We equip production sites for makers of wind turbines. Our present customer moves finished hubs across an outdoor concrete yard and wants a driverless, battery-driven transporter with a flat deck and many steered axles.

1. Volume is ten vehicles a year, for this site and similar ones. Price aim: EUR 900,000 each, with no separate tooling charge.
2. Payload is 360 t. It bears evenly on at least 4.0 x 2.4 m. The flat deck must be at least 5.5 x 2.7 m. Own mass: 45 t at most.
3. Loads wait on stands, their undersides 1,120 mm above the yard. Pass under with 80 mm to spare, then raise the load 80 mm clear within 90 s.
4. Overall limits are 10.5 m long and 3.7 m wide, everything included.
5. It must travel lengthwise, crosswise and diagonally, and turn on the spot, also from standstill with full load.
6. Speed on the level: 30 m/min laden, 40 m/min empty.
7. A short ramp of 5 degrees must be climbed and held laden. It ends near the stands, so it is also crossed empty with the deck lowered.
8. One charge gives three hours of laden driving. Site chargers are of the 96 V class and give 250 A; recharge within 8 h.
9. The yard has height differences of 30 mm within 600 mm, and loose objects 25 mm high.
10. Work is outdoors in rain; electrical units to IP54.
11. Safety to ISO 3691-4: people detected on all sides at every deck height, emergency stops on all sides, and no dropped load if a supply line fails.
12. Loads are lashed from both long sides.
13. Wheels must be changeable in the yard without a crane under the vehicle. Empty, it must get home with one dead wheel set.
14. The maker is a heavy-equipment builder with fabrication, machining, sheet-metal and assembly shops. Foundries, forges, moulders, heat treaters, and drive, hydraulic and electronics suppliers are within reach.

The designer's answer:

**What the load asks**

1. **Design weight.** I allow 40 t for the vehicle, so 400 t or 3,924 kN stands on the ground. Rolling resistance, taken as 2%, is 78 kN. The ramp adds 3,924 x sin 5° = 342 kN, so climbing takes 420 kN.

2. **Twenty-four wheels on six lines.** Twelve twin-wheel bogies carry 327 kN each, or 163 kN a wheel. Four lines would put 245 kN on each of 16 wheels. Eight lines at the same pitch would add 2.1 m and make the vehicle 11.5 m long, over the limit. Lines stand 1,050 apart and rows 1,840. A bogie sweeps a radius of about 476, which leaves 97 between neighbours.

**Getting under the stands and lifting**

3. **An upright ram over each bogie.** A trailing arm with its axle 200 behind the steering axis would sweep √(400² + 430²) = 587, more than half the pitch. A Ø160 ram with 200 stroke moves the deck from 1,020 to 1,220. It needs 327 kN / 20,106 mm² = 163 bar, and gives 503 kN at 250 bar. A pump of 50 l/min raises all twelve at 3.5 mm/s.

4. **Guide rods take the twist.** Two Ø70 rods, 430 apart, keep the lift plate from turning. The wheels' peak steering torque of 18.3 kNm puts 42.6 kN on each. With the leg out, the arm to the sleeve's bore is 245: 10.4 kNm / 28.7 cm³ = 364 MPa at the threaded foot. Quenched and tempered 42CrMo4 yields at about 650.

5. **Four suspension groups of three legs.** Oil shares the load within a group. Each group stands on a normally closed holding valve, and each leg has a hose-burst valve. Four supports are one more than a rigid load needs, so pressure sensors must help to balance them.

**Turning 327 kN on the spot**

6. **The wheels do the steering.** Scrubbing a 280-wide track takes about 327 kN x 0.28 / 4 x 0.6 to 0.8 = 14 to 18 kNm; I allow 20 for the contact's length. A steering motor alone would put up to 80 kN on the ring's teeth. Instead the twin wheels drive against each other: 2 x 31.6 kN x 0.29 m = 18.3 kNm at their peak. A 750 W gearmotor adds 5.6 kNm, and holds the heading. Steering reaches ±110°, past crosswise travel. The slewing ring is rated at 1,100 kN static.

7. **A rocker for rough ground.** The axle carrier swings ±4° on a Ø80 pin. Over the 580 between tyre centres this gives 40 mm. Pin bending is 163 kN x 50 mm / 50.3 cm³ = 162 MPa.

**Driving every wheel in a 300 mm gap**

8. **Motors lie beside the wheels.** Two 355-long gearmotors on the axle line would need 710, but the tyres are 300 apart. So each motor lies parallel to the axle, one ahead and one behind, and drives through 57 and 60 teeth of module 5. The 292.5 centre distance lets the motor cover pass the opposite tyre with 14 to spare.

9. **Torque.** The total ratio is 110 x 60 / 57 = 115.8. A wheel gets 0.91 x 23.9 Nm x 115.8 = 2.52 kNm rated and 6.32 kNm peak. All wheels pull 302 kN rated and 759 kN peak. Brakes of 40 Nm hold 556 kN.

10. **Axle.** At the inner bearing's shoulder the moment is 163 kN x 160 mm = 26 kNm. On Ø120 that is 154 MPa, so the axle is turned from 42CrMo4.

**A frame that no machine can hold**

11. **A welded spine.** Two 700 x 50 flanges and two 50 mm webs run between the rows; cross webs carry the legs. With the load on 4 m, the moment at mid-length is 589 kN x 4.725 m − 1,766 kN x 1 m = 1,015 kNm. At the manhole the spine alone has about 7.8 million mm³, giving 130 MPa. Edge girders would take the room that drive bays and lashing pockets need. The frame's load-bearing plates are S355.

12. **Machine small, weld later.** The 6.3 m frame goes on no machine. Leg seats are bored as loose pieces and welded level in a jig. Carriers and yokes do fit the mill, so their fits are cut after welding.

13. **The price aim chooses cut plate.** At 120 bogies a year I use one bogie design in all twelve places, built from cut plate, turned bar and bought drives. Castings would need patterns, which the brief won't pay for separately.

**Energy that must clear the ramp**

14. **A pack outside the deck.** Batteries 500 high don't fit inside a frame 395 deep under its deck. Four packs of 102.4 V and 400 Ah lie near the root of an end pack, where their moment is least.

15. **The pack tilts.** Level and with the deck down, its floor is 238 above the yard. With the last axle at the ramp's foot, the ramp is 279 high under the chin. A rigid pack would strike, so this one hinges up to 7.6°. An estimated 4.2 t at mid-length gives 58 kNm. Two 80 mm rams at 180 bar give 2 x 90 kN x 0.56 m = 101 kNm throughout the range.

**Cables, hoses and people**

16. **Lines that follow the movement.** Drives sit behind side doors. Ø22 motor cables drop in loops that allow the lift stroke, and a slip ring takes them through steering. DN12 hoses bend to R90.

17. **Scanners at constant height.** Two hang from the lift plates of opposite corner legs, so the deck's height doesn't move their beams. Stop buttons stand on the sides, tail and nose.

**Making**

- Plate: flame- or laser-cut, bent where needed, welded.
- Pins, axles, rams, hubs: turned; running faces ground as needed.
- Gears: 16MnCr5, hobbed and case-hardened, bores ground. Encoder pinions: acetal.
- Bought: tyres, bearings, slewing and slip rings, gearmotors, batteries, pump, valves and controls.

**Assembly and service**

1. Weld and paint the frame; fit the leg valves through the hatches.
2. Build each carrier, yoke and wheel pair; add motors and slewing ring.
3. Join cylinder, rods and lift plate to the bogie.
4. Raise the bogie into its seat and bolt it through the hatch.
5. Equip the bays, hang the pack, fit its rams, then fill, bleed and load-test.

For a wheel change, lower the deck, shut that leg's valve and fit a service screw through its seat. The deck then rises on the other legs. Only oil holds it there, so steel props must stand under the frame before anyone reaches in; their places and load have to be worked out.

**Check against the brief**

- Volume: ten a year, suited to jigs and cut plate. Price: not costed; items 12 and 13 serve it, but a costing against EUR 900,000 is still due.
- Payload: ram, rocker pin, axle and spine carry 360 t by these sums; the rest of the load path is to be proved by a load test. Tyres: to be tested. Contact is about 10 MPa, very high for polyurethane and for the yard; the supplier must confirm it for the tyre, and the buyer for the slab.
- Deck: met, 6.3 x 3.0 m. Own mass: 40 t estimated, to be weighed.
- Stands: met for the deck on even ground, 100 below and about 100 above, but missed on a rise (see Ground); 180 mm of lift takes 52 s. It must enter tail first: the pack's antennas stand 35 above the lowered deck, and stay outside the stands.
- Size: met, 9.41 m at full tilt and 3.29 m over the hoist rings.
- Directions: met by range. Standing turn: to be tested, 23.9 kNm peak against 14 to 20. The bronze guide sleeves' seats have the least reserve, and their pressure must be worked out before release.
- Speed: met empty, 47.7 m/min at top motor speed; laden, to be tested.
- Ramp: the pack's clearance is met, as at full tilt with the deck down its chin stands 574 above the yard, where the ramp is 285 high; how the lowered legs follow the ramp's ends is to be tested. Climbing takes 1.4 times rated pull, for minutes only; heating to be tested. Brakes hold 556 against 342 kN.
- Three hours: just missed by this sum, and to be tested. 78 kN x 0.5 m/s / 0.91 = 43 kW at the motors' shafts. With losses and controls I reckon 540 A, so three hours take 1,620 Ah against 1,600 Ah (164 kWh), with no reserve. The batteries must get larger; 8 h at 250 A can refill up to 2,000 Ah. Charging: met, 1,600 Ah / 250 A = 6.4 h.
- Ground: met for each need by itself, with 40 mm of rocking and 35 mm under the gear cases. An object on a step between the tyres can hit them. Question to the buyer: can the lanes be kept swept? If not, the cases need at least 30 + 25 − 35 = 20 mm more room. With the gears of item 8 that takes larger wheels, which use up the 100 − 80 = 20 mm spare under the stands, so legs and frame must get lower to match. With the legs fully in, a rise of 30 mm under a bogie leaves 100 − 30 = 70 mm under the stands, 10 too little, so legs and frame must get lower whatever the answer. Uneven ground with the legs fully in is also to be tested.
- IP54: to be tested. Motors, drives, batteries and cabinet units are rated IP54 or better; the valve bank, some sensors and the button contacts have no stated rating. These must be ordered to IP54 or better, the contacts in closed housings.
- ISO 3691-4, detection, stops and line failure: provided for, to be tested.
- Lashing: places on both sides, but only one eye a side; strength to be tested. Each side must also get an eye near both ends, and all eyes must be worked out for braking and the laden ramp.
- Wheel change and dead wheel set: provided for except the props, to be tested empty.

**Eyes, props, sealing, batteries and a lower frame still to be drawn**

The model that follows doesn't yet have the added lashing eyes, the props, the sealed electrics, the larger batteries or the lower legs and frame. All five hold up its release, and so does the buyer's answer on the lanes, since larger wheels would change bogies, legs and frame. The model still has the present wheels, legs and frame height, without the extra room under the gear cases.

design.py (build123d, millimetres) builds the pieces and their assembly, and ends with product, the parts list, where each made piece names the folder of its shop programs. Its other words: bodies: what moves as one, the first standing still; joins: how the copies of a body hold; joints: a tree, each at 0 in the pose drawn; stops: copies that meet at the end of a range; loops: pins that close a linkage; couples: gears, screws, belts and cables; rolls: how it runs on the floor; cables: drawn only; order: each copy with the way it comes from, and how far; show: about six seconds of the product at work; along: threaded on before the wire is fixed; carries: the load of its use; yearly: how many are made in a year; spec: the ratings, loads, sizes and flows of such a product; drives: what moves each axis; tools: tool points with their payload. Part 1 of 6:

FILE: design.py
"""Six-line heavy-load transport AGV for 360 t: a welded deck on twelve lifting, steering twin-wheel bogies, and a tilting power pack."""

import math

from build123d import *


def polar(radius, degrees):
    return (radius * math.cos(math.radians(degrees)), radius * math.sin(math.radians(degrees)))


def bolt_circle(radius, count, start=0):
    return [polar(radius, start + 360 * k / count) for k in range(count)]


def both(*values):
    """Each value, and its opposite."""
    return [sign * v for v in values for sign in (-1, 1)]


# ---------------------------------------------------------------- sizes: layout
PITCH = 1050  # axle line to axle line
STATIONS = [(k - 2.5) * PITCH for k in range(6)]
BAYS = [k * PITCH for k in range(-2, 3)]  # midway between the axle lines
ROW = 920  # centre line to steering axis
DECK_L, DECK_W, DECK_TOP, DECK_T = 6 * PITCH, 3000, 1120, 30
BELLY = 695  # underside of the frame, at mid stroke
UNDER_DECK = DECK_TOP - DECK_T
STROKE, STEER, ROCK = 200, 110, 4  # ranges
CLEAR = {3: 3.4, 4: 4.5, 5: 5.5, 6: 6.6, 8: 9, 10: 11, 12: 13.5, 16: 17.5, 20: 22}  # ISO 273 clearance holes
COUNTERBORE = {12: (20, 13), 16: (26, 17)}  # for ISO 4762 heads
TOOLING_HOLE = 9  # plates too wide for the vise are screwed to the mill through these, which are stopped with sealant afterwards
LEAD_IN = 1  # chamfer at the mouth of a seat
FACED = 2  # what is milled off a welded face that sets a fit
PANEL_HOLE = 22.3  # IEC 60947-5-1, for 22 mm controls

# ---------------------------------------------------------------- sizes: frame
SIDE_T, END_T, WALL_T, WEB_T, SPINE_T, DIAPHRAGM_T, SILL_T = 20, 25, 30, 40, 50, 40, 20  # plates
SIDE_IN, END_IN = DECK_W / 2 - SIDE_T, DECK_L / 2 - END_T
SEAT_W, SEAT_L, SEAT_T = 436, 630, 50  # each leg has a seat of its own that fits the mill
WALL_IN = ROW + SEAT_L / 2
WALL_OUT = WALL_IN + WALL_T
BOX_W = SIDE_IN - WALL_OUT  # the side box: drive bays, pockets and the cable duct
SPINE_IN, SPINE_HALF = 270, 350  # inside of the spine's webs, edge of its flanges
ROOT_GAP = 2  # of a butt weld
SPINE_Z = (BELLY + SPINE_T, UNDER_DECK - SPINE_T)
PIPE_Z, HEADER_Y, PIPE_HOLE, BRANCH_HOLE, MANHOLE = 895, 480, 150, 100, 250  # ways for the oil lines
DUCT_Y, DUCT_Z, DUCT_HOLE = 1395, 790, 80  # way for the power and signal trunks
DUCT_SLOT, DUCT_SLOT_Y = (120, 44), 1372  # in the coupling they lie one over the other in an upright slot, behind the pocket
HATCH, HATCH_R, HATCH_GAP = (476, 400), 30, 2  # over each cylinder
HATCH_SEAL, HATCH_THREADS = (3, 12), [(0, y) for y in both(140)]  # a sponge strip round its edge; blind M12 for eye bolts
BAY_HOLE, BAY_SLOT = (44, 986), (120, 80)  # for the cables from the drive bay to the leg

DOORS = sorted(both(PITCH / 2, 1.5 * PITCH, 2495))
DOOR_W, DOOR_H, DOOR_T, DOOR_Z = 520, 250, 3, BELLY + 2
DOORWAY_W, DOORWAY_Z = 470, (745, 930)
DOORWAY, DOORWAY_R = (DOORWAY_W, DOORWAY_Z[1] - DOORWAY_Z[0]), 10
DOOR_SEAL, DOOR_SEAL_PROUD = 8, 2.5  # a square sponge strip round the doorway, which the door squeezes by a third
SILL_DRAINS, DRAIN_HOLE = [(x, -70) for x in DOORS + both(END_IN - 40)], 20  # behind each door and at both ends, outboard of the tyres' spray
LATCHES, LATCH_HOLE = [(x, 148) for x in both(125)], 22.3
HINGE_W, LEAF_H, LEAF_T, DOOR_AXIS = 100, 46, 5, (-8, 8)  # one friction hinge under each door; its axis lies below the door's foot, and out from the side
LEAF_SCREWS = [(x, LEAF_H / 2) for x in both(32)]
POCKETS = [0, *both(PITCH, 2058, 2929)]
POCKET_W, POCKET_T, POCKET_R, POCKET_Z = 372, 8, 10, 858
WINDOWS = [(-180, 180, UNDER_DECK)] + [(*sorted((s * a, s * b)), top) for s in (-1, 1) for a, b, top in (
    (865, 1035, UNDER_DECK), (1065, 1235, UNDER_DECK), (1895, 2070, UNDER_DECK), (2095, 2225, UNDER_DECK), (2770, 2895, UNDER_DECK), (2925, 3105, 975))]
RIBS, RIB_T = both(PITCH, 2082, 2910), 20
LUG_DROP = 105  # the lashing lug in the middle pocket
SIDE_SENSORS = [(x, 1022) for x in (-2630, -378, 1815)]
SENSOR_FACE, SENSOR_BODY, SENSOR_SCREWS = (104, 136), (72, 92), [(-44, 56), (44, -28)]
# Every leg has a ball valve, on its side of the inner wall. Three on each side have their levers outside; the others are reached through their doors
GROUP_VALVES, VALVE_Z = [(-2530, 1), (-1636, 1), (1700, -1)], 1056  # each with the side on which its plugged slot lies
VALVE_SLOT, VALVE_SLOTS = (100, 26), [(x + way * 105, VALVE_Z + 6) for x, way in GROUP_VALVES]
OUTER_VALVES = [(x, VALVE_Z) for x, _ in GROUP_VALVES]
BAY_VALVES = [(station - 60, VALVE_Z) for station in STATIONS if all(abs(x - station) > PITCH / 2 for x, _ in OUTER_VALVES)]
LEG_VALVES = sorted(OUTER_VALVES + BAY_VALVES)
VALVE_BLOCK, VALVE_SCREWS, VALVE_SIDE_PORT = (48, 48, 50), [(-17, 17), (17, -17)], 28  # the side port stands so far from the wall
STEM_D, STEM_HOLE, BAY_STEM, LEVER_T, LEVER_GAP = 10, 16, 90, 12, 4
HOSE_NUT = (27, 22)  # DN12, across flats and long
STOP_PANEL_AT, STOP_PANEL, STOP_WINDOW = (305, 1045), (165, 92), (124, 60)
STOP_PANEL_SCREWS, STOP_PANEL_HOLES = [(x, 0) for x in both(73)], [(x, 0) for x in both(32)]
TAIL_STOPS = [(y, 808) for y in both(1372)]  # a stop panel at each corner of the tail
EDGE_L, EDGE_H, EDGE_OUT, EDGE_SCREWS = 2760, 36, 70, [(y, 0) for y in both(420, 1260)]
REAR_EDGE_Z, SCANNER_SCREWS = 728, [(x, 0) for x in both(58)]
EDGE_LEAD, LEAD_HOLE = -1340, 20  # way for the lead of a fitting

# Drive bay, on the inner wall behind each door: place, then width, height and depth
BAY_Z = 838
WHEEL_DRIVE_X, WHEEL_DRIVE = -128, (200, 160, 90)
STEER_DRIVE_X, STEER_DRIVE = 30, (90, 160, 70)
NODE_X, NODE, NODE_T, STANDOFF_H = 160, (130, 100), 1.6, 12
NODE_HOLES = [(x, y) for x in both(NODE[0] / 2 - 6) for y in both(NODE[1] / 2 - 6)]
NODE_PLUGS = {"drive": (-42, 32), "encoder": (-14, 32), "stroke": (14, 32), "fittings": (42, 32), "in": (-40, -8), "out": (40, -8)}
NODE_COVER, NODE_ENTRY = (146, 150, 60), 24  # the largest plug passes an entry, and its wires gather under the hood
UNIT_FOOT = 4  # mounting flange of the boxed electrical units

# Group manifolds on the spine
MANIFOLD, MANIFOLD_AT = (200, 80, 50), [(x, 810) for x in both(PITCH + 20)]
MANIFOLD_PORTS, MANIFOLD_SCREWS, GALLERY = (-66, -22, 22, 66), [(-88, 27), (88, -27)], 16
FEED_PORT, LEG_PORTS = MANIFOLD_PORTS[1], MANIFOLD_PORTS[:1] + MANIFOLD_PORTS[2:]  # counted away from the middle of the deck; the holding valve sits in the feed port
OIL_PORT, OIL_PITCH, OIL_DEPTH = 18, 1.5, 14  # ISO 9974 port M18 x 1.5

# Coupling between frame and power pack
COUPLING_X, COUPLING_T, COUPLING_Z, POST_W = 3240, 25, 300, 50
COUPLING_OUT = COUPLING_X + COUPLING_T
CHEEK_T, CHEEK_X, CHEEK_Z, CHEEK_KNEE, RIM_W = 20, 2990, 385, (3080, 3160), 20
RECESS, RECESS_T = 90, 10  # the full-height pocket over each cheek: its depth, and the plate of its back and its floor
RAM_Y = 1330  # the plane of the hinges, the tilt rams and the pack's girders
FORK_T, FORK_REACH, FORK_R, FORK_BASE, EYE_W, TILT_PIN_D = 25, 60, 45, 100, 40, 40
SHIM = (TILT_PIN_D + 0.2, 50, 6)  # DIN 988 shims, packed to suit on each side of an eye, take up what the weldments stray; a third pack lies under the circlip
FORK_GAP, FORK_BORE = EYE_W + 2 * SHIM[2] + 1, TILT_PIN_D + 0.2  # the pins have the play that the welding jig needs
PIVOT, RAM_FOOT = (COUPLING_OUT + FORK_REACH, 1020), (COUPLING_OUT + FORK_REACH, COUPLING_Z + FORK_BASE / 2 + 10)
EAR_REACH, EAR_BORE = 72, 44
FORK_W = FORK_GAP + 2 * FORK_T
PIN_GRIP = FORK_W + SHIM[2] + 0.2
TILT_PIN = [(0, -8), (54, -8, 1), (54, 0), (39.95, 0), (39.95, PIN_GRIP), (37.5, PIN_GRIP), (37.5, PIN_GRIP + 1.85), (39.95, PIN_GRIP + 1.85), (39.95, PIN_GRIP + 8, 1.5), (0, PIN_GRIP + 8)]  # DIN 471 groove

# ---------------------------------------------------------------- sizes: power pack, from the middle of its top rear edge
TILT, TILT_UP = 3.6, 4
PIVOT_DROP = 113
PACK_L, PACK_H, LIDS_L, CHIN, NOSE_H, NOTCH = 2670, 795, 2390, 2420, 722, (312, 540)
SKIN_T, HULL_T, HULL_R, NOSE_T, NOSE_R, GIRDER_T, BULKHEAD_T = 8, 10, 20, 6, 14, 20, 8
PACK_IN = DECK_W / 2 - SKIN_T
FLOOR = HULL_T - PACK_H
RAIL_H, RAIL_W, RAIL_T, LID_T, GASKET_T, GASKET_W = 120, 80, 8, 3, 6, 36
LID_SPACER = (8.4, 21, 4)  # DIN 7349 washers: the lids are screwed down on these, and squeeze the foam by a third
RAIL_TOP = -LID_T - LID_SPACER[2]
RAIL_LOW, RAIL_L = RAIL_TOP - RAIL_H, LIDS_L - HULL_T
CROSS_RAILS = [HULL_T, HULL_T + (RAIL_L - RAIL_W) / 2, LIDS_L - RAIL_W]
CENTRE_RAIL_L = CROSS_RAILS[1] - CROSS_RAILS[0] - RAIL_W
LID = (RAIL_L / 2 - 4, DECK_W / 2 - 4)
LIDS = [(HULL_T + RAIL_L * k / 4, y) for k in (1, 3) for y in both(DECK_W / 4)]
LID_ROW = RAIL_L / 4 - RAIL_W / 4
LID_SCREWS = [(x, y) for x in both(150, 450) for y in both(DECK_W / 4 - 22)] + [(x, y) for x in both(LID_ROW) for y in both(165, 495)]
GRIPS, GRIP, GRIP_DISH = [(0, y) for y in both(600)], (132, 100), (96, 64, 14)  # a folding handle near each side of a lid
GRIP_SCREWS, GRIP_T = [(x, 0) for x in both(58)], 2
CABINET_LID, CABINET_LIDS = (236, 860), [(2521, y) for y in (-940, 0, 940)]  # in the top of the nose, over controls, main switch and fuses
CABINET_LID_SCREWS = [(x, y) for x in both((CABINET_LID[0] - GASKET_W) / 2) for y in (-300, 0, 300)] + [(0, y) for y in both((CABINET_LID[1] - GASKET_W) / 2)]
SATELLITE_ANTENNAS = [(CABINET_LIDS[0][0], y) for y in both(470)]  # low domes beside those lids; the pair gives place and heading
ANTENNA_STUD = (18, 18)  # M18 x 1.5, and its length
HOIST_EYES, HOIST_DROP = (580, 2190), 80  # along the pack, and under the top of the rail
HOIST_BASE, HOIST_RING_D, HOIST_BAR = (64, 14), 104, 22  # the base's diameter and height; the ring's middle line, and its section
RAM_HEAD = (200, -NOTCH[1] - FORK_REACH)  # its fork hangs from the roof of the notch, under the girder
PACK_DUCT_Z, PACK_PIPE_Z, TILT_HOSE_HOLE, TILT_HOSE_D = -335, -250, (1230, -630), 56
PACK_SENSORS = [(522, -205), (2105, -200)]
SCREEN_AT, SCREEN, SCREEN_BODY = (2447, -254), (244, 206), (200, 164)
SCREEN_SCREWS = [(x, y) for x in both(112) for y in both(93)]
GAUGE_POCKET_AT, GAUGE_POCKET = (1840, -524), (146, 262, 70)
STOP_POCKET_AT, STOP_POCKET = (2148, -458), (74, 116, 45)
ACCESS_AT, ACCESS, ACCESS_LAP, ACCESS_GAP = (1200, -425), (780, 380), 30, 1.5  # flush service panel
ACCESS_GRIPS, ACCESS_GRIP = [(x, 130) for x in both(120)], (76, 24)
ACCESS_SCREWS = [(x, y) for x in both(ACCESS[0] / 2 - ACCESS_LAP / 2) for y in both(110)]
ACCESS_STUDS, ACCESS_STUD = [(x, (ACCESS[1] - ACCESS_LAP) / 2) for x in both(300)], (10, 40)  # the panel hangs on these while its screws are out
TRAY_T = 3
GAUGES, GAUGE_THREAD = [(28, y) for y in (-79, 0, 79)], 14
LEVEL_X, LEVEL_L, LEVEL_GLASS, LEVEL_SCREWS, LEVEL_PORTS = -44, 200, 150, [(0, y) for y in both(88)], [(0, y) for y in both(63.5)]
VENT_AT, VENT, SOUNDER_AT, SOUNDER = (2153, -622), (116, 138), (2532, -647), (92, 104)
LOUVRE_RIM = 16
BEARERS = (390, 1090, 1460, 2120)
BEARER_TOP = FLOOR + RAIL_W
DRAINS = [(x + 75, y) for x in BEARERS for y in both(1250)] + [(NOTCH[0] + 35, y) for y in both(1420)]  # uphill of each dam in the floor
BATTERY, BATTERY_FOOT = (700, 600, 500), 8
BATTERIES = [((BEARERS[0] + BEARERS[1]) / 2, y) for y in sorted(both(352, 976))]
BATTERY_SCREWS = [(x, y) for x in both(BATTERY[0] / 2 + 24) for y in both(250)]
BED_AT, BED, BED_T = ((BEARERS[2] + BEARERS[3]) / 2, 0), (860, 2600), 12  # carries the hydraulics
BED_TOP, BED_FOOT = BEARER_TOP + BED_T, 10
# The 120 l stand 205 high in the tank with the deck down, and 124 with it up. The gauge reads from 106 to 232, the level switch stops the pump at 100, and the suction port ends at 62
TANK_Y, TANK, TANK_SCREWS = -790, (700, 900, 300), [(x, y) for x in both(375) for y in both(400)]
PUMP_Y, PUMP_SCREWS = 260, [(x, y) for x in both(135) for y in both(110)]
BANK_Y, BANK_SCREWS, SECTIONS = 850, [(x, y) for x in both(45) for y in both(165)], [48 * k for k in range(-2, 3)]
# Control cabinet, on the bulkhead in the nose: place across and down, then width, height and depth
ISOLATOR_AT = (10, -350)  # the handle on the nose, and the main switch behind it
CABINET = {"Vehicle computer": ((-1020, -400), (260, 200, 80)), "Safety controller": ((-700, -400), (240, 140, 110)), "Radio receiver": ((-1255, -400), (150, 130, 50)),
           "Converter": ((-250, -400), (260, 160, 70)), "Main switch": (ISOLATOR_AT, (220, 160, 130)), "Pump drive": ((330, -400), (280, 240, 110)), "Fuse box": ((745, -400), (500, 200, 80))}
CONTACTORS, CONTACTOR, CABINET_NODE = [(1105, -400), (1260, -400)], (150, 140, 100), (-465, -400)
BULKHEAD_SLOTS, BULKHEAD_SLOT = [(y, -185) for y in (-900, ISOLATOR_AT[0], 265)], (200, 60)
CLEAT_W, CLEAT_T, CLEAT_Z = 44, 10, (-690, -40)
NOSE_SCREWS = [(y, z) for y in both(PACK_IN - CLEAT_W / 2) for z in (-80, -365, -650)]
# Fittings on the nose, across and down
NOSE_SCANNER, NOSE_EDGE_Z, NOSE_STOP = (-1375, -180), -690, (700, -340)
RADIO_ANTENNA, WHIP_OUT, WHIP_L = (-1428, -466), 46, 86  # an elbow that stands out from the nose, with its whip upright
BUTTONS = [(-320, z) for z in (-320, -385, -450)]
HEADLAMPS, HEADLAMP = [(y, -160) for y in (-800, 1290)], (240, 130)
FLASHERS, FLASHER = [(y, -268) for y, _ in HEADLAMPS], (190, 42)
SERVICE_SOCKETS, SERVICE_SOCKET = [(190, -385), (350, -385)], (64, 150)
CHARGE_SOCKET_AT, CHARGE_SOCKET = (240, -535), (260, 122)
PENDANT_SOCKET_AT, PENDANT_SOCKET, PENDANT_HOLE = (1285, -585), (150, 132), 84
STRAP_X, STRAP_W = 2580, 40  # it just reaches the ground at travel height
CHIN_ANGLE = math.degrees(math.atan2(PACK_H - NOSE_H, PACK_L - CHIN))

# ---------------------------------------------------------------- sizes: bogie, from the floor under its steering axis, +y inboard
WHEEL_D, TYRE_IN, TYRE_OUT, TYRE_SEAT, TYRE_BAND = 400, 150, 430, 280, 360  # a tread of 20 on a steel ring; laden, it flattens by 2.5
AXLE_Z, ROCKER_Z = WHEEL_D / 2, 315
MODULE, BACKLASH = 5, 0.25
WHEEL_TEETH, PINION_TEETH, RING_TEETH, STEER_TEETH = 60, 57, 100, 18
MOTOR_X = MODULE * (WHEEL_TEETH + PINION_TEETH) / 2
GEAR_IN, GEAR_W, GEAR_SEAT, GEAR_SCREWS = 110, 35, 210, bolt_circle(120, 8, 22.5)  # the seat centres the gear; eight M12 carry 10 kNm
PINION_SPLINE, PINION_CLIP, PINION_RECESS = (62, 72, 12), (69, 85, 2.5), 92  # ISO 14, 8 x 62 x 72; DIN 471: groove, outside, thickness
SPLINES, SPLINE_ROOM, RECESS_DEEP = 8, 0.1, 6  # the broach cuts the slots so much wider than the splines
MOTOR_SPIGOT, MOTOR_SCREWS, MOTOR_THREAD = 130, bolt_circle(82.5, 8, 22.5), 24
MOTOR_SEAT, MOTOR_SEAT_DEEP = 200, 3  # faced after welding with the two bores, so that the gearmotor stands square to the axle
PINION_WINDOWS, PINION_WINDOW = MOTOR_SCREWS, 25  # the gearmotor's screws come out through these
# Carrier
PLATE_IN, PLATE_T, PLATE_BACK, PLATE_NOSE, AXLE_SEAT = 70, 35, 158, 151, 140  # radii round the axle and the gearmotor: laden, the gear case clears the ground by 35, and a ramp of 8 degrees
PLATE_LEAN = math.degrees(math.atan2(PLATE_BACK, -MOTOR_X) - math.acos(PLATE_NOSE / math.hypot(PLATE_BACK, MOTOR_X)))  # where the flanks meet the nose
TIGHT, RELIEF = 0.09, 4  # interference of the shrunk and pressed seats; width of the groove that ends a ground one
GUARD_T, GUARD_Y, GUARD_BED, GUARD_JOINT, COVER_T = 4, (75, 146.5), 0.1, 0.5, 2  # the two halves of a gear case are bedded in sealant, and packed with grease
GUARD_SCREWS, GUARD_NIPPLE_Y, HUB_FLANGE, COVER_BORE = (-30, 30), 127, 292, 294.5  # the screws by their angle; grease works out round the hub, and keeps grit away
YOKE_Z, YOKE_T, RACE_R = 393, 55, 190
RING_SEAT, RING_SEAT_DEEP, RING_LEAD_IN = (2 * RACE_R, 516), 3, 0.5  # what stands inside the seat centres the outer race by its bore
LUG_X, LUG_T, LUG_LOW, LUG_BORE, LUG_LAND = 115, 40, 120, 92, 30
LUG_TOP, LUG_CROWN = ((YOKE_Z - ROCKER_Z - half * math.sin(math.radians(ROCK))) / math.cos(math.radians(ROCK)) for half in (PLATE_IN, PLATE_IN - LUG_LAND))  # the milled lands between these heights are the rocker's stops
YOKE_LUG_X, YOKE_LUG_T, YOKE_LUG_R, ROCKER_D = 160, 50, 60, 80
BUSH_FLANGE, BUSH_SEAT, END_PLAY = 112, 114, 0.6  # both thrust faces are milled after welding, and leave this play on each side
BUSH_L, BUSH_END = LUG_T - FACED, YOKE_LUG_X + FACED - END_PLAY - LUG_X
PIN_END = YOKE_LUG_X + YOKE_LUG_T
LUG_REBATE = (14, 12)  # down and deep: room for the weld of the yoke's lug
KEEPER, KEEPER_T, KEEPER_FLAT, KEEPER_SCREWS = (120, 32), 10, 30, [(x, 46) for x in both(44)]


def relieved(seat, shoulder, way=1):
    """The end of a tight, ground seat at its shoulder."""
    return [(seat + TIGHT, shoulder - way * RELIEF), (seat - 1, shoulder - way * RELIEF), (seat - 1, shoulder)][::way]


# Turned pieces: diameter, height and chamfer, once round the section
ROCKER_PIN = [(0, -PIN_END - 2), (79.96, -PIN_END - 2, 2), (79.96, PIN_END + 18, 2), (0, PIN_END + 18)]
GREASE_AT, GREASE_THREAD, GREASE_HOLE = LUG_X + LUG_T / 2, 10, 4  # a way from each end of the pin to the middle of a bush
ROCKER_BUSH = [(80.1, 0, 1), (LUG_BORE + TIGHT, 0, 1), (LUG_BORE + TIGHT, BUSH_L), (BUSH_FLANGE, BUSH_L), (BUSH_FLANGE, BUSH_END, 0.5), (80.1, BUSH_END, 1)]  # its bore closes by 0.07 in the lug
INNER_BEARING, OUTER_BEARING = (120, 180, 38, 29), (80, 125, 36, 29.5)  # ISO 355 32024 and 33016: bore, outside, width, width of the cup
INNER_BEARING_Y, OUTER_BEARING_Y, AXLE_END, AXLE_THREAD = 130, 391, 407, 75
AXLE_ARM = [(119.98, INNER_BEARING_Y), (119.98, 172), (96, 260), (96, 345), (79.98, 345), (79.98, 387, 1), (AXLE_THREAD, 387), (AXLE_THREAD, AXLE_END, 2), (0, AXLE_END)]
AXLE = [*[(p[0], -p[1], *p[2:]) for p in AXLE_ARM[::-1]], (AXLE_SEAT + TIGHT, -INNER_BEARING_Y, 2), *relieved(AXLE_SEAT, PLATE_IN + PLATE_T), (152, PLATE_IN + PLATE_T), (152, PLATE_IN + PLATE_T + 4),
        *relieved(AXLE_SEAT, PLATE_IN + PLATE_T + 4, -1), (AXLE_SEAT + TIGHT, INNER_BEARING_Y, 2), *AXLE_ARM]
CAP_D, CAP_T, CAP_SEAT, CAP_SCREWS = 176, 13, TYRE_OUT - 12, bolt_circle(75, 6)
CAP_JACKS = bolt_circle(75, 2, 30)  # two of its own screws, turned into these threads, draw the cap
INNER_CUP, OUTER_CUP = 179.95, 124.96  # P7 seats
HUB = [(INNER_CUP, GEAR_IN, 1), (GEAR_SEAT + TIGHT, GEAR_IN, 1.5), *relieved(GEAR_SEAT, GEAR_IN + GEAR_W), (HUB_FLANGE, GEAR_IN + GEAR_W, 0.5), (HUB_FLANGE, TYRE_IN), (TYRE_SEAT, TYRE_IN), (TYRE_SEAT, TYRE_OUT, 3),
       (CAP_D + 1, TYRE_OUT, 1), (CAP_D + 1, CAP_SEAT), (OUTER_CUP, CAP_SEAT, 1), (OUTER_CUP, 355), (110, 355), (110, 262), (162, 185), (162, 168), (INNER_CUP, 168)]
CAP_GROOVE = (120.8, -5.8, -2.2)  # for an O-ring of 2.65, squeezed by 22%
HUB_CAP = [(0, -8), (124.8, -8, 0.5), (124.8, CAP_GROOVE[1]), CAP_GROOVE[:2], CAP_GROOVE[::2], (124.8, CAP_GROOVE[2]), (124.8, 0), (CAP_D, 0), (CAP_D, CAP_T, 1), (0, CAP_T)]
# Slewing ring and lift plate
RING_Z, RING_H, RING_BORE, RING_PILOT, RING_TOP = YOKE_Z + YOKE_T - RING_SEAT_DEEP, 44, 270, 370, 55
OUTER_SCREWS, INNER_SCREWS = bolt_circle(218, 8, 22.5), bolt_circle(160, 8, 22.5)
YOKE, YOKE_WAIST, YOKE_END, YOKE_HOLE = (630, 480), 135, 95, 180  # the hole is bored with the ring's seat, and centres the slip ring
TYRE_ROOM_Y, TYRE_ROOM_R, TYRE_ROOMS = 138, 40, [(120, 25), (60, 33)]  # two steps under the yoke, by half their length and their depth: at its stop a tyre has 9 to spare
PILOT_DEEP, LIFT_T, LIFT_R, SOCKET_DEEP = 3, 45, 200, 6
LIFT_Z = RING_Z + RING_TOP - PILOT_DEEP
LIFT_TOP = LIFT_Z + LIFT_T
PINION_R = MODULE * (RING_TEETH + STEER_TEETH) / 2
STEER_ANGLE, ENCODER_ANGLE, STOP_ANGLE, SLOT_ANGLE = 118, -65, 135, -45
STEER_AT, ENCODER_AT = polar(PINION_R, STEER_ANGLE), polar(PINION_R, ENCODER_ANGLE)
STEER_D, STEER_SPIGOT, STEER_SCREWS = 140, 110, bolt_circle(82.5, 4, 45)  # screwed from above; it lifts out with its pinion, which passes the seat
STEER_FLANGE_T, STEER_PAD, STEER_TAP = 12, STEER_D + 12, 24
STEER_SPLINE, STEER_CLIP, STEER_RECESS = (32, 38, 6), (36, 44.5, 1.75), 52  # ISO 14, 8 x 32 x 38; DIN 471
STEER_PINION_Z, STEER_PINION_W, ENCODER_PINION_Z, ENCODER_PINION_W = RING_Z + 5, 42, RING_Z + 22, 18
ENCODER_SPIGOT, ENCODER_SCREWS, ENCODER_SHAFT = 36, bolt_circle(36, 2, 25), 12
ENCODER_PLUG = (45, 70, 28)  # at its side, under the seat when the leg is in: reach, angle, height
# The block on the yoke that ends the steering. The peak of all three motors, 23.9 kNm, gives 240 kN on its end and 260 MPa in its weld
STOP_R, STOP_L, STOP_H, STOP_TIP, STOP_BEVEL = (95, 131), 120, 65, 81, 10  # its ends are square to its chord, and blunted so far from the axis
GROOVE_R, GROOVE_CORNER, GROOVE_DEEP, STOP_AT = (STOP_R[0] - 3, STOP_R[1] + 3), 5, 15, STEER + 2
# Slip ring for the wheel motors, on the steering axis: its housing turns with the yoke, and the arm of its core rises through the lift plate
SLIP_D, SLIP_Z, SLIP_BOX_W, SLIP_CORE_D = YOKE_HOLE - 0.2, (360, 388, 462, 476), 116, 60  # heights: under and over the terminal box, over the housing, over the core
SLIP_EARS, SLIP_EAR_T = bolt_circle(108, 2, 45), 6
CABLE_SLOT, CABLE_SLOT_R, SLOT_RIM, SOCKET_R, SOCKET = (116, 66), 158, 25, 192, (26, 20)
SLOT_END = CABLE_SLOT_R + CABLE_SLOT[0] / 2
ARM_FLOAT, ARM_SEAL = 4, (6, 20)  # the slot only keeps the arm from turning: it floats there in a sponge strip, so that the core follows its own bearings
# To change a wheel or carry a dead bogie: lower the deck to its stops, shut that leg's valve, and put a service screw M16 x 130 through the seat.
# The deck then rises on the other legs, and the screw bears only the bogie's weight, 11 kN
LOCK_AT, LOCK_DEEP = (-122, -122), 32
# The legs at two opposite corners each carry a safety scanner on their lift plate. It sweeps one end and one side, 177 above the floor at every height of the deck
SCANNER_LEGS, SCANNER_AT, SCANNER_POST_Z = (5, 11), (450, -475), 300
SCANNER_ARM_W, SCANNER_ARM_T, SCANNER_ARM_END = 70, 25, SCANNER_AT[0] - 10
SCANNER_ARM = [(210, 0), (300, SCANNER_AT[1])]  # its middle line from the foot to the knee; from there it runs in between the coupling's cheeks
SCANNER_FOOT, SCANNER_FOOT_X, SCANNER_ARM_SCREWS, SCANNER_ARM_TAP = (96, 84), 150, [(175, y) for y in both(24)], 27
SCANNER_POST_W, SCANNER_POST_X = 50, SCANNER_AT[0] - 32
SHELF, SHELF_T, FLOOR_SCANNER_H = (140, 104), 8, 150
GUIDES, GUIDE_D, RAM_D = [(0, y) for y in both(215)], 70, 160
# Lift cylinder, from the underside of its flange
FLANGE_T, BARREL_D, BARREL_BORE, BARREL_L, GLAND_THREAD, GLAND_L = 30, 220, 180, 383, 195, 120
BARREL_Z, HEAD_SPIGOT, COLLAR = BELLY - FLANGE_T, 8, 55
WELD_BEVEL, HEAD_PAD, BLEED_AT = 15, 100, (-70, 0)  # the ram stops on a pad, so that the oil gets over it
BARREL_SCREWS, PORT_Z, PORT_ANGLE = bolt_circle(131, 4, 45), 131, 45  # the port lies under the lowest place of the collar's guide strip
BARREL_PORT, SPOT_FACE, SPOT_DEEP = (27, 2, 16), 40, 2  # ISO 9974 port M27 x 2 and its stud's length; the flat on which it seals
BARREL_RIM, CLAMP_D = 236, 290  # the rim bears on the seat, and a ring holds it there
CLAMP = [(BARREL_D + 0.2, 0, 1), (CLAMP_D, 0, 1), (CLAMP_D, FLANGE_T - 0.1, 1), (BARREL_RIM + 0.5, FLANGE_T - 0.1, 1), (BARREL_RIM + 0.5, FLANGE_T / 2), (BARREL_D + 0.2, FLANGE_T / 2, 1)]
BARREL = [(GLAND_THREAD, 0, 2.5), (BARREL_D - 0.1, 0, 1), (BARREL_D - 0.1, FLANGE_T / 2), (BARREL_RIM, FLANGE_T / 2, 1), (BARREL_RIM, FLANGE_T, 0.5), (BARREL_D - 0.1, FLANGE_T), (BARREL_D - 0.1, 85), (BARREL_D - 2, 90), (BARREL_D - 2, BARREL_L, WELD_BEVEL), (BARREL_BORE, BARREL_L, 1),
          (BARREL_BORE, 76), (BARREL_BORE + 4, 70), (GLAND_THREAD + 1, 70), (GLAND_THREAD + 1, 62), (GLAND_THREAD, 62)]
BARREL_HEAD = [(0, -HEAD_SPIGOT), (HEAD_PAD, -HEAD_SPIGOT, 1), (HEAD_PAD, -5), (BARREL_BORE - 0.2, -5, 1), (BARREL_BORE - 0.2, 0), (BARREL_D - 2, 0, 1), (BARREL_D - 2, 30, 2), (0, 30)]
WIPER, ROD_SEAL, GLAND_STRIP, O_RING = (172, -7, 1), (175, 12, 24), (165, 30, 70), (171.3, 82, 91)  # grooves: diameter, from, to
GLAND_BORE, WIPER_LIP, BACK_UP_T = RAM_D + 0.4, 165, 2  # the ram runs on two guide strips, and touches no metal
GLAND = [(WIPER_LIP, -10, 1), (210, -10, 1), (210, 0), (190, 0), (190, 7), (GLAND_THREAD, 7), (GLAND_THREAD, 55, 2.5), (BARREL_BORE - 0.1, 55),
         (BARREL_BORE - 0.1, O_RING[1]), O_RING[:2], O_RING[::2], (BARREL_BORE - 0.1, O_RING[2]), (BARREL_BORE - 0.1, GLAND_L, 1.5), (GLAND_BORE, GLAND_L, 1.5),
         *[p for d, low, high in (GLAND_STRIP, ROD_SEAL) for p in ((GLAND_BORE, high), (d, high), (d, low), (GLAND_BORE, low))], (GLAND_BORE, WIPER[2]), WIPER[::2], WIPER[:2], (WIPER_LIP, WIPER[1])]
GLAND_PINS = bolt_circle(96, 2)
RAM_Z = LIFT_TOP - SOCKET_DEEP
RAM_L = BARREL_Z + BARREL_L - HEAD_SPIGOT - STROKE / 2 - RAM_Z
COLLAR_STRIP, COLLAR_LAND, COLLAR_NECK = (175, RAM_L - 28, RAM_L - 3), BARREL_BORE - 1, 176
RAM = [(0, 0), (RAM_D - 0.04, 0, 2), (RAM_D - 0.04, RAM_L - COLLAR - 4), (RAM_D - 1, RAM_L - COLLAR - 4), (RAM_D - 1, RAM_L - COLLAR), (COLLAR_NECK, RAM_L - COLLAR), (COLLAR_NECK, COLLAR_STRIP[1] - 2),
       (COLLAR_LAND, COLLAR_STRIP[1] - 2), (COLLAR_LAND, COLLAR_STRIP[1]), COLLAR_STRIP[:2], COLLAR_STRIP[::2], (COLLAR_LAND, COLLAR_STRIP[2]), (COLLAR_LAND, RAM_L, 1), (0, RAM_L)]
RAM_SCREWS, OIL_WAY, OIL_WAY_R, OIL_WAY_DEEP = bolt_circle(55, 6, 15), 16, 68, 43  # two ways lead the oil past the collar's strip
GUIDE_L, GUIDE_TAP, SLEEVE_SEAT, SLEEVE_L = 435, 38, 90, 165
GUIDE_FOOT = bolt_circle(20, 4, 45)  # M16, tightened to 250 Nm, hold each rod's foot square on the lift plate
GUIDE_SCREWS = [(x + u, y + v) for x, y in GUIDES for u, v in GUIDE_FOOT]
GUIDE_ROD = [(0, 0), (GUIDE_D - 0.03, 0, 1), (GUIDE_D - 0.03, GUIDE_L, 3), (0, GUIDE_L)]
SLEEVE_BORE, SLEEVE_LIP, SLEEVE_LOW, SLEEVE_GREASE = GUIDE_D + 0.35, 74, -15, (74, 106, 114)  # the rods only keep the leg from turning, and have room to follow the ram
SLEEVE_WIPERS = [(78, low, low + 5) for low in (SLEEVE_LOW + 2, SLEEVE_L - 7)]
GUIDE_SLEEVE = [(SLEEVE_LIP, SLEEVE_LOW), (120, SLEEVE_LOW, 1), (120, 0), (SLEEVE_SEAT + TIGHT, 0), (SLEEVE_SEAT + TIGHT, SEAT_T), (SLEEVE_SEAT - 1, SEAT_T + 3), (SLEEVE_SEAT - 1, SLEEVE_L, 1), (SLEEVE_LIP, SLEEVE_L),
                *[p for (d, low, high), over, under in ((SLEEVE_WIPERS[1], SLEEVE_LIP, SLEEVE_BORE), (SLEEVE_GREASE, SLEEVE_BORE, SLEEVE_BORE), (SLEEVE_WIPERS[0], SLEEVE_BORE, SLEEVE_LIP))
                  for p in ((over, high), (d, high), (d, low), (under, low))]]  # its bore closes by 0.07 in the seat
SLEEVE_NIPPLE = Location(((SLEEVE_SEAT - 1) / 2, 0, sum(SLEEVE_GREASE[1:]) / 2), (0, 90, 0))
SEAT_NOTCH, SEAT_NOTCH_R, SEAT_CABLES, SEAT_CABLE_HOLE, STROKE_SENSOR = (-62, 184), 76, polar(SOCKET_R, SLOT_ANGLE), 72, (-175, 0)
SEAT_TOOLING, YOKE_TOOLING = [(150, 260), (150, -260), (-150, -260), (-160, 120)], [(x, y) for x in both(285) for y in both(45)]
DRIVE_TOOLING, GEAR_TOOLING = [(x, y) for x in (-60, 190) for y in both(115)], bolt_circle(124, 4)
LIFT_TOOLING = [polar(222, STEER_ANGLE + 11), (-60, 255), polar(245, ENCODER_ANGLE)]
FOOT = (Align.CENTER, Align.CENTER, Align.MIN)
HANG = (Align.CENTER, Align.CENTER, Align.MAX)


# ---------------------------------------------------------------- sketches that many pieces share
def corners(profile):
    """A turned section as (radius, height), with its chamfers cut."""
    points, out = [Vector(p[0] / 2, p[1]) for p in profile], []
    for k, p in enumerate(points):
        size = profile[k][2] if len(profile[k]) > 2 else 0
        ways = [(points[j % len(points)] - p).normalized() * size for j in (k - 1, k + 1)] if size else [Vector()]
        out += [((p + w).X, (p + w).Y) for w in ways]
    return out


def turned(profile):
    with BuildSketch(Plane.XZ) as sketch:
        Polygon(*corners(profile), align=None)
    return sketch.sketch


def ring(inside, outside, low, high):
    return turned([(inside, low), (outside, low), (outside, high), (inside, high)])


def folded(path, thickness, radius):
    """The section of a bent sheet in XZ, about its middle line."""
    with BuildSketch(Plane.XZ) as sketch:
        with BuildLine():
            FilletPolyline(*path, radius=radius + thickness / 2)
        trace(line_width=thickness)
    return sketch.sketch


def toothed(teeth):
    """A spur gear of 20 degrees pressure angle, with a tooth on +x."""
    pitch = MODULE * teeth / 2
    base, tip, root = pitch * math.cos(math.radians(20)), pitch + MODULE, pitch - 1.25 * MODULE
    involute = lambda r: math.tan(math.acos(base / r)) - math.acos(base / r)
    half = lambda r: math.degrees((math.pi * MODULE / 2 - BACKLASH) / (2 * pitch) + involute(pitch) - involute(max(r, base)))
    start, edges = max(base, root + 0.48 * MODULE), []
    for k in range(teeth):
        at = lambda r, side, k=k: polar(r, 360 * k / teeth + side * half(r))
        gap = lambda r, off, side, k=k: polar(r, 360 * (k + side / 2) / teeth - side * math.degrees(off / r))  # off the middle of the next gap
        for side in (-1, 1):
            edges.append(Edge.make_three_point_arc(at(start, side), at(start + 0.45 * (tip - start), side), at(tip, side)))
            edges.append(Edge.make_three_point_arc(gap(root, 0.2 * MODULE, side), gap(root + 0.18 * MODULE, 0.46 * MODULE, side), at(start, side)))  # the hob's root fillet
        edges += [Edge.make_line(at(tip, -1), at(tip, 1)), Edge.make_line(gap(root, 0.2 * MODULE, 1), gap(root, 0.2 * MODULE, -1, k + 1))]
    face = Face(Wire.combine(edges)[0])
    return face if face.normal_at().Z > 0 else -face


def lead_in(d, at=(0, 0), z=0, up=1):
    """The cone that chamfers the mouth of a bore at a height; up is the way that the mouth faces."""
    return Location((*at, z), (0, 90 - 90 * up, 0)) * Solid.make_cone(d / 2 - 1, d / 2 + LEAD_IN, LEAD_IN + 1, Plane.XY.offset(-LEAD_IN - 1))


def keyed(bore, key):
    """A bore with its keyway on +x."""
    with BuildSketch() as sketch:
        Circle(bore / 2)
        Rectangle(bore / 2 + key[2], key[0], align=(Align.MIN, Align.CENTER))
    return sketch.sketch


def splined(spline, play=0.0):
    """ISO 14, centred on the small diameter: the bore, or with play its shaft."""
    small, large, wide = spline
    with BuildSketch() as sketch:
        Circle((small - play) / 2)
        with PolarLocations(0, SPLINES):
            Rectangle(large / 2 + (-0.5 if play else 0.2), wide + (-play if play else SPLINE_ROOM), align=(Align.MIN, Align.CENTER))
    return sketch.sketch


def shifted(points, x=0, y=0):
    return [(a + x, b + y) for a, b in points]


def spread(points, centres):
    """The same pattern about each centre."""
    return [p for centre in centres for p in shifted(points, *centre)]


def unit_screws(size):
    """The two fixing holes in a unit's flange."""
    return [(s * (size[0] / 2 - 9), s * (size[1] / 2 - 8)) for s in (-1, 1)]


def face_screws(size):
    """The two fixing holes in the rim of a panel fitting, at the ends of its longer side."""
    return [(x, 0) for x in both(size[0] / 2 - 9)] if size[0] > size[1] else [(0, y) for y in both(size[1] / 2 - 9)]


def cut_out(size):
    return (size[0] - 2 * LOUVRE_RIM - 4, size[1] - 2 * LOUVRE_RIM - 4)


# ---------------------------------------------------------------- frame: plates lie flat on z = 0, drawn to their heights above the floor
def make_deck_plate():
    with BuildPart() as deck:
        with BuildSketch():
            Rectangle(DECK_L, DECK_W)
            with Locations(*[(x, y) for x in STATIONS for y in both(ROW)]):
                RectangleRounded(*HATCH, HATCH_R, mode=Mode.SUBTRACT)
        extrude(amount=DECK_T)
    return deck.part


def hatch_outline(grow=0):
    with BuildSketch() as sketch:
        RectangleRounded(*[size + 2 * (grow - HATCH_GAP) for size in HATCH], HATCH_R + grow - HATCH_GAP)
    return sketch.sketch


def make_hatch():
    """Lies flush in the deck, on the two cross webs."""
    with BuildPart() as hatch:
        extrude(hatch_outline(), DECK_T)
        with Locations(*[(x, y, DECK_T) for x, y in HATCH_THREADS]):
            Hole(12 / 2, 22)
    return hatch.part


def make_hatch_seal():
    """Stuck round the hatch's edge; the deck squeezes it by a third."""
    with BuildPart() as seal:
        extrude(hatch_outline(HATCH_SEAL[0]), HATCH_SEAL[1])
        extrude(hatch_outline(), HATCH_SEAL[1], mode=Mode.SUBTRACT)
    return seal.part


def make_spine_flange():
    """Top and bottom of the spine, with an arm into each cross beam."""
    with BuildPart() as flange:
        with BuildSketch():
            Rectangle(2 * END_IN, 2 * SPINE_HALF)
            with Locations(*[(x, 0) for x in STATIONS]):
                Rectangle(SEAT_W, 2 * ROW - SEAT_L)
            with Locations(*[(x, 0) for x in BAYS]):
                Circle(MANHOLE / 2, mode=Mode.SUBTRACT)
            with Locations(*[(s * (x + STEER_AT[0]), s * (STEER_AT[1] - ROW)) for x in STATIONS for s in (-1, 1)]):
                Circle(STEER_D / 2 + 8, mode=Mode.SUBTRACT)  # the steering motors rise past the arms
        extrude(amount=SPINE_T)
    return flange.part


SPINE_TAPS = spread(MANIFOLD_SCREWS, MANIFOLD_AT)

def make_spine_web():
    with BuildPart() as web:
        with BuildSketch():
            with Locations((0, sum(SPINE_Z) / 2)):
                Rectangle(2 * END_IN, SPINE_Z[1] - SPINE_Z[0])
            with Locations(*[(x, PIPE_Z + 35) for x in BAYS]):
                Circle(BRANCH_HOLE / 2, mode=Mode.SUBTRACT)
        extrude(amount=SPINE_T)
        with Locations(*[(x, z, SPINE_T) for x, z in SPINE_TAPS]):
            Hole(10 / 2, 25)
    return web.part


def make_diaphragm():
    with BuildPart() as plate:
        with BuildSketch():
            with Locations((0, sum(SPINE_Z) / 2)):
                Rectangle(2 * SPINE_IN, SPINE_Z[1] - SPINE_Z[0])
            with Locations((0, PIPE_Z)):
                Circle(PIPE_HOLE / 2, mode=Mode.SUBTRACT)
        extrude(amount=DIAPHRAGM_T)
    return plate.part


def make_cross_web():
    """From the spine, which it enters with a tongue, to the inner wall."""
    with BuildPart() as web:
        with BuildSketch():
            with Locations((-WALL_IN, BELLY)):
                Rectangle(WALL_IN - SPINE_HALF - ROOT_GAP, UNDER_DECK - BELLY, align=Align.MIN)
            with Locations((-WALL_IN, SPINE_Z[0])):
                Rectangle(WALL_IN - SPINE_IN - SPINE_T, SPINE_Z[1] - SPINE_Z[0], align=Align.MIN)
            with Locations((-HEADER_Y, PIPE_Z)):
                Circle(PIPE_HOLE / 2, mode=Mode.SUBTRACT)
        extrude(amount=WEB_T)
    return web.part


def make_leg_seat():
    """Takes the cylinder's rim and the two guide sleeves from below. It is bored as a loose piece, and welded only along its long sides, over 100 from every bore; its ends are sealed with mastic."""
    with BuildPart() as seat:
        with BuildSketch():
            Rectangle(SEAT_W, SEAT_L)
            with Locations(SEAT_NOTCH):
                RectangleRounded(300, 300, SEAT_NOTCH_R, align=(Align.MAX, Align.MIN), mode=Mode.SUBTRACT)  # the steering motor rises here
            with Locations(SEAT_CABLES):
                Circle(SEAT_CABLE_HOLE / 2, mode=Mode.SUBTRACT)
        extrude(amount=SEAT_T)
        Hole(BARREL_D / 2)
        with Locations(*GUIDES):
            Hole(SLEEVE_SEAT / 2)
        with Locations(*BARREL_SCREWS):
            Hole(CLEAR[12] / 2)
        with Locations(LOCK_AT):
            Hole(CLEAR[16] / 2)
        with Locations(STROKE_SENSOR):
            Hole(18 / 2)  # M18 x 1
        with Locations(*SEAT_TOOLING):
            Hole(TOOLING_HOLE / 2)
        add([lead_in(BARREL_D, up=-1)] + [lead_in(SLEEVE_SEAT, at, up=-1) for at in GUIDES], mode=Mode.SUBTRACT)
    return seat.part


BAY_CENTRES = [(x, BAY_Z) for x in DOORS]
BAY_SCREWS = [p for size, x in ((WHEEL_DRIVE, WHEEL_DRIVE_X), (STEER_DRIVE, STEER_DRIVE_X), (NODE_COVER, NODE_X)) for p in shifted(unit_screws(size), x)]
DRIVE_TAPS = spread(BAY_SCREWS, BAY_CENTRES)
NODE_TAPS = spread(shifted(NODE_HOLES, NODE_X), BAY_CENTRES)
VALVE_TAPS = spread(VALVE_SCREWS, LEG_VALVES)


def make_inner_wall():
    """Back of the side box; the drives and the node boards are screwed to its face, the legs' valves to its back."""
    with BuildPart() as wall:
        with BuildSketch():
            with Locations((0, BELLY)):
                Rectangle(2 * END_IN, UNDER_DECK - BELLY, align=(Align.CENTER, Align.MIN))
            with Locations(*[(x + BAY_HOLE[0], BAY_HOLE[1]) for x in STATIONS]):
                SlotOverall(*BAY_SLOT, mode=Mode.SUBTRACT)
            with Locations(*[(x, DUCT_Z) for x in BAYS]):
                Circle(DUCT_HOLE / 2, mode=Mode.SUBTRACT)
        extrude(amount=WALL_T)
        with Locations(*[(x, z, WALL_T) for x, z in DRIVE_TAPS]):
            Hole(6 / 2, 16)
        with Locations(*[(x, z, WALL_T) for x, z in NODE_TAPS]):
            Hole(4 / 2, 12)
        with Locations(*LEG_VALVES):
            Hole(STEM_HOLE / 2)
        with Locations(*VALVE_TAPS):
            Hole(6 / 2, 16)
    return wall.part


def make_side_sill():
    with BuildPart() as sill:
        Box(2 * END_IN, BOX_W, SILL_T, align=FOOT)
        with Locations(*SILL_DRAINS):
            Hole(DRAIN_HOLE / 2)
    return sill.part


HINGE_TAPS = [(door + x, BELLY, SIDE_T / 2) for door in DOORS for x, _ in LEAF_SCREWS]  # in the lower edge
SIDE_TAPS = spread(SENSOR_SCREWS, SIDE_SENSORS) + shifted(STOP_PANEL_SCREWS, *STOP_PANEL_AT)


def make_side_plate():
    """The far one is the same plate turned round"""
    with BuildPart() as side:
        with BuildSketch():
            with Locations((0, BELLY)):
                Rectangle(DECK_L, UNDER_DECK - BELLY, align=(Align.CENTER, Align.MIN))
            for left, right, top in WINDOWS:
                with Locations((left, POCKET_Z)):
                    Rectangle(right - left, top - POCKET_Z, align=Align.MIN, mode=Mode.SUBTRACT)
            with Locations(*[(x, sum(DOORWAY_Z) / 2) for x in DOORS]):
                RectangleRounded(*DOORWAY, DOORWAY_R, mode=Mode.SUBTRACT)
            with Locations(*SIDE_SENSORS):
                RectangleRounded(*SENSOR_BODY, 10, mode=Mode.SUBTRACT)
            with Locations(STOP_PANEL_AT):
                RectangleRounded(*STOP_WINDOW, 10, mode=Mode.SUBTRACT)
            with Locations(*VALVE_SLOTS):
                SlotOverall(*VALVE_SLOT, mode=Mode.SUBTRACT)
        extrude(amount=SIDE_T)
        with Locations(*SIDE_TAPS):
            Hole(6 / 2)
        with Locations(*[Location(at, (90, 0, 0)) for at in HINGE_TAPS]):
            Hole(6 / 2, 16)
        with Locations(*OUTER_VALVES):
            Hole(STEM_HOLE / 2)
    return side.part


def make_door_seal():
    """Stuck round the inside of the doorway."""
    with BuildPart() as seal:
        with BuildSketch():
            RectangleRounded(*DOORWAY, DOORWAY_R)
            RectangleRounded(*[size - 2 * DOOR_SEAL for size in DOORWAY], DOORWAY_R - DOOR_SEAL, mode=Mode.SUBTRACT)
        extrude(amount=DOOR_SEAL)
    return seal.part


END_TAPS = shifted(EDGE_SCREWS, 0, REAR_EDGE_Z) + spread(STOP_PANEL_SCREWS, TAIL_STOPS)


def end_outline(half, low, high):
    with BuildSketch() as sketch:
        with Locations((0, low)):
            Rectangle(2 * half, high - low, align=(Align.CENTER, Align.MIN))
    return sketch.sketch


def trunk_ways():
    """Oil lines in the middle, power and signals at each side."""
    with BuildSketch() as sketch:
        with Locations((0, PIPE_Z)):
            Circle(PIPE_HOLE / 2)
        with Locations(*[(y, DUCT_Z) for y in both(DUCT_SLOT_Y)]):
            SlotOverall(*DUCT_SLOT, rotation=90)
    return sketch.sketch


def make_tail_plate():
    with BuildPart() as plate:
        extrude(end_outline(SIDE_IN, BELLY, UNDER_DECK), END_T)
        with BuildSketch():
            with Locations(*TAIL_STOPS):
                RectangleRounded(*STOP_WINDOW, 10)
        extrude(amount=END_T, mode=Mode.SUBTRACT)
        with Locations((EDGE_LEAD, REAR_EDGE_Z)):
            Hole(LEAD_HOLE / 2)
        with Locations(*END_TAPS):
            Hole(6 / 2)
    return plate.part


def make_head_plate():
    with BuildPart() as plate:
        extrude(end_outline(SIDE_IN, BELLY, UNDER_DECK), END_T)
        extrude(trunk_ways(), END_T, mode=Mode.SUBTRACT)
    return plate.part


POCKET_PATH = [(x * (POCKET_W + POCKET_T) / 2, z) for x, z in ((-1, UNDER_DECK), (-1, POCKET_Z - POCKET_T / 2), (1, POCKET_Z - POCKET_T / 2), (1, UNDER_DECK))]


def make_pocket():
    with BuildPart() as pocket:
        extrude(folded(POCKET_PATH, POCKET_T, POCKET_R), BOX_W / 2, both=True)
    return pocket.part


def make_lashing_rib():
    """Parts a lashing pocket, and props the deck's edge over it."""
    with BuildPart() as rib:
        extrude(end_outline(BOX_W / 2, POCKET_Z, UNDER_DECK), RIB_T)
    return rib.part


def make_lashing_lug():
    with BuildPart() as lug:
        with BuildSketch() as outline:
            with Locations((0, UNDER_DECK)):
                Rectangle(140, LUG_DROP, align=(Align.CENTER, Align.MAX))
            fillet(outline.vertices().group_by(Axis.Y)[0], 45)
            with Locations((0, UNDER_DECK - 50)):
                Circle(25, mode=Mode.SUBTRACT)
        extrude(amount=RIB_T)
    return lug.part


def make_coupling_plate():
    with BuildPart() as plate:
        extrude(end_outline(DECK_W / 2 - POST_W, COUPLING_Z, DECK_TOP), COUPLING_T)
        extrude(trunk_ways(), COUPLING_T, mode=Mode.SUBTRACT)
    return plate.part


def make_coupling_post():
    with BuildPart() as post:
        extrude(end_outline(POST_W / 2, COUPLING_Z, DECK_TOP), COUPLING_T)
    return post.part


def make_coupling_cap():
    with BuildPart() as cap:
        Box(COUPLING_X - DECK_L / 2, DECK_W, DECK_T, align=FOOT)
    return cap.part


CHEEK = [(CHEEK_X, BELLY), (CHEEK_X, CHEEK_Z), (CHEEK_KNEE[0], CHEEK_Z), (CHEEK_KNEE[1], COUPLING_Z), (COUPLING_X, COUPLING_Z)]


def make_coupling_cheek():
    """Reaches under the frame, and takes the push of a tilt ram and the pull of a hinge."""
    with BuildPart() as cheek:
        with BuildSketch():
            Polygon(*CHEEK, (COUPLING_X, UNDER_DECK), (DECK_L / 2, UNDER_DECK), (DECK_L / 2, BELLY), align=None)
        extrude(amount=CHEEK_T)
    return cheek.part


def make_outer_cheek():
    """Ends under the pocket's floor."""
    with BuildPart() as cheek:
        with BuildSketch():
            Polygon(*CHEEK, (COUPLING_X, BELLY), align=None)
        extrude(amount=CHEEK_T)
    return cheek.part


def make_recess_floor():
    with BuildPart() as floor:
        Box(COUPLING_X - DECK_L / 2, RECESS, RECESS_T, align=FOOT)
    return floor.part


def make_recess_back():
    with BuildPart() as back:
        extrude(end_outline((COUPLING_X - DECK_L / 2) / 2, BELLY, UNDER_DECK), RECESS_T)
    return back.part


def make_cheek_rim():
    with BuildPart() as rim:
        with BuildSketch():
            Polygon((COUPLING_X, BELLY - RIM_W), (COUPLING_X, BELLY), (CHEEK_X, BELLY), (CHEEK_X, CHEEK_Z), (CHEEK_X + RIM_W, CHEEK_Z), (CHEEK_X + RIM_W, BELLY - RIM_W), align=None)
        extrude(amount=SIDE_T)
    return rim.part


def lug_outline(reach):
    """An eye about the origin, on a base that lies reach toward -x."""
    lean = math.degrees(math.atan2(FORK_BASE / 2, -reach) - math.acos(FORK_R / math.hypot(reach, FORK_BASE / 2)))
    with BuildSketch() as sketch:
        with BuildLine():
            Polyline(polar(FORK_R, lean), (-reach, FORK_BASE / 2), (-reach, -FORK_BASE / 2), polar(FORK_R, -lean))
            ThreePointArc(polar(FORK_R, -lean), (FORK_R, 0), polar(FORK_R, lean))
        make_face()
    return sketch.sketch


def make_fork_lug():
    with BuildPart() as lug:
        extrude(lug_outline(FORK_REACH), FORK_T, dir=(0, 0, 1))
        Hole(FORK_BORE / 2)
        add(lead_in(FORK_BORE, z=FORK_T), mode=Mode.SUBTRACT)
    return lug.part


def make_pack_ear():
    with BuildPart() as ear:
        extrude(lug_outline(EAR_REACH), EYE_W, dir=(0, 0, 1))
        Hole(EAR_BORE / 2)  # H7, for the wrapped bush
        add(lead_in(EAR_BORE, z=EYE_W), mode=Mode.SUBTRACT)
    return ear.part


def make_tilt_pin():
    with BuildPart() as pin:
        revolve(turned(TILT_PIN), Axis.Z)
    return pin.part


def make_door():
    with BuildPart() as door:
        with BuildSketch():
            RectangleRounded(DOOR_W, DOOR_H, 4, align=(Align.CENTER, Align.MIN))
        extrude(amount=DOOR_T)
        with Locations(*LATCHES):
            Hole(LATCH_HOLE / 2)
        with Locations(*LEAF_SCREWS):
            Hole(6 / 2)
    return door.part


def make_stop_panel():
    with BuildPart() as panel:
        with BuildSketch():
            RectangleRounded(*STOP_PANEL, 4)
        extrude(amount=DOOR_T)
        with Locations(*STOP_PANEL_HOLES):
            Hole(PANEL_HOLE / 2)
        with Locations(*STOP_PANEL_SCREWS):
            Hole(CLEAR[6] / 2)
    return panel.part


def make_node_board():
    with BuildPart() as board:
        with BuildSketch():
            RectangleRounded(*NODE, 3)
        extrude(amount=NODE_T)
        with Locations(*NODE_HOLES):
            Hole(4.3 / 2)
    return board.part


def make_manifold():
    """Joins the three cylinders of one suspension group: a gallery from end to end, and four ports in the face."""
    length, _, high = MANIFOLD
    with BuildPart() as block:
        Box(*MANIFOLD, align=FOOT)
        with Locations(*[(x, 0, high) for x in MANIFOLD_PORTS]):
            Hole(OIL_PORT / 2, OIL_DEPTH)
            Hole((OIL_PORT - OIL_PITCH) / 2, high / 2)
        with Locations(*[Location((s * length / 2, 0, high / 2), (0, s * 90, 0)) for s in (-1, 1)]):
            Hole(OIL_PORT / 2, OIL_DEPTH)
            Hole((OIL_PORT - OIL_PITCH) / 2, OIL_DEPTH + 6)
            Hole(GALLERY / 2, length / 2)
        with Locations(*MANIFOLD_SCREWS):
            Hole(CLEAR[10] / 2)
    return block.part


# ---------------------------------------------------------------- power pack
PACK_SIDE = [(0, RAIL_TOP), (0, -NOTCH[1]), (NOTCH[0], -NOTCH[1]), (NOTCH[0], -PACK_H), (CHIN, -PACK_H), (PACK_L, -NOSE_H), (PACK_L, 0), (LIDS_L, 0), (LIDS_L, RAIL_LOW), (HULL_T, RAIL_LOW), (HULL_T, RAIL_TOP)]
VENT_TAPS = shifted(face_screws(VENT), *VENT_AT)
FAR_TAPS = VENT_TAPS + spread([(-x, z) for x, z in SENSOR_SCREWS], PACK_SENSORS)
NEAR_TAPS = VENT_TAPS + spread(SENSOR_SCREWS, PACK_SENSORS) + shifted(face_screws(SOUNDER), *SOUNDER_AT) + shifted(SCREEN_SCREWS, *SCREEN_AT)


def pack_side_outline():
    with BuildSketch() as sketch:
        Polygon(*PACK_SIDE, align=None)
        fillet(sketch.vertices().sort_by_distance((PACK_L, 0, 0))[0], NOSE_R + NOSE_T)
        with Locations(*PACK_SENSORS):
            RectangleRounded(*SENSOR_BODY, 10, mode=Mode.SUBTRACT)
        with Locations(STOP_POCKET_AT):
            RectangleRounded(*STOP_POCKET[:2], 4, mode=Mode.SUBTRACT)
        with Locations(ACCESS_AT):
            RectangleRounded(*ACCESS, 10, mode=Mode.SUBTRACT)
        with Locations(VENT_AT):
            RectangleRounded(*cut_out(VENT), 5, mode=Mode.SUBTRACT)
    return sketch.sketch
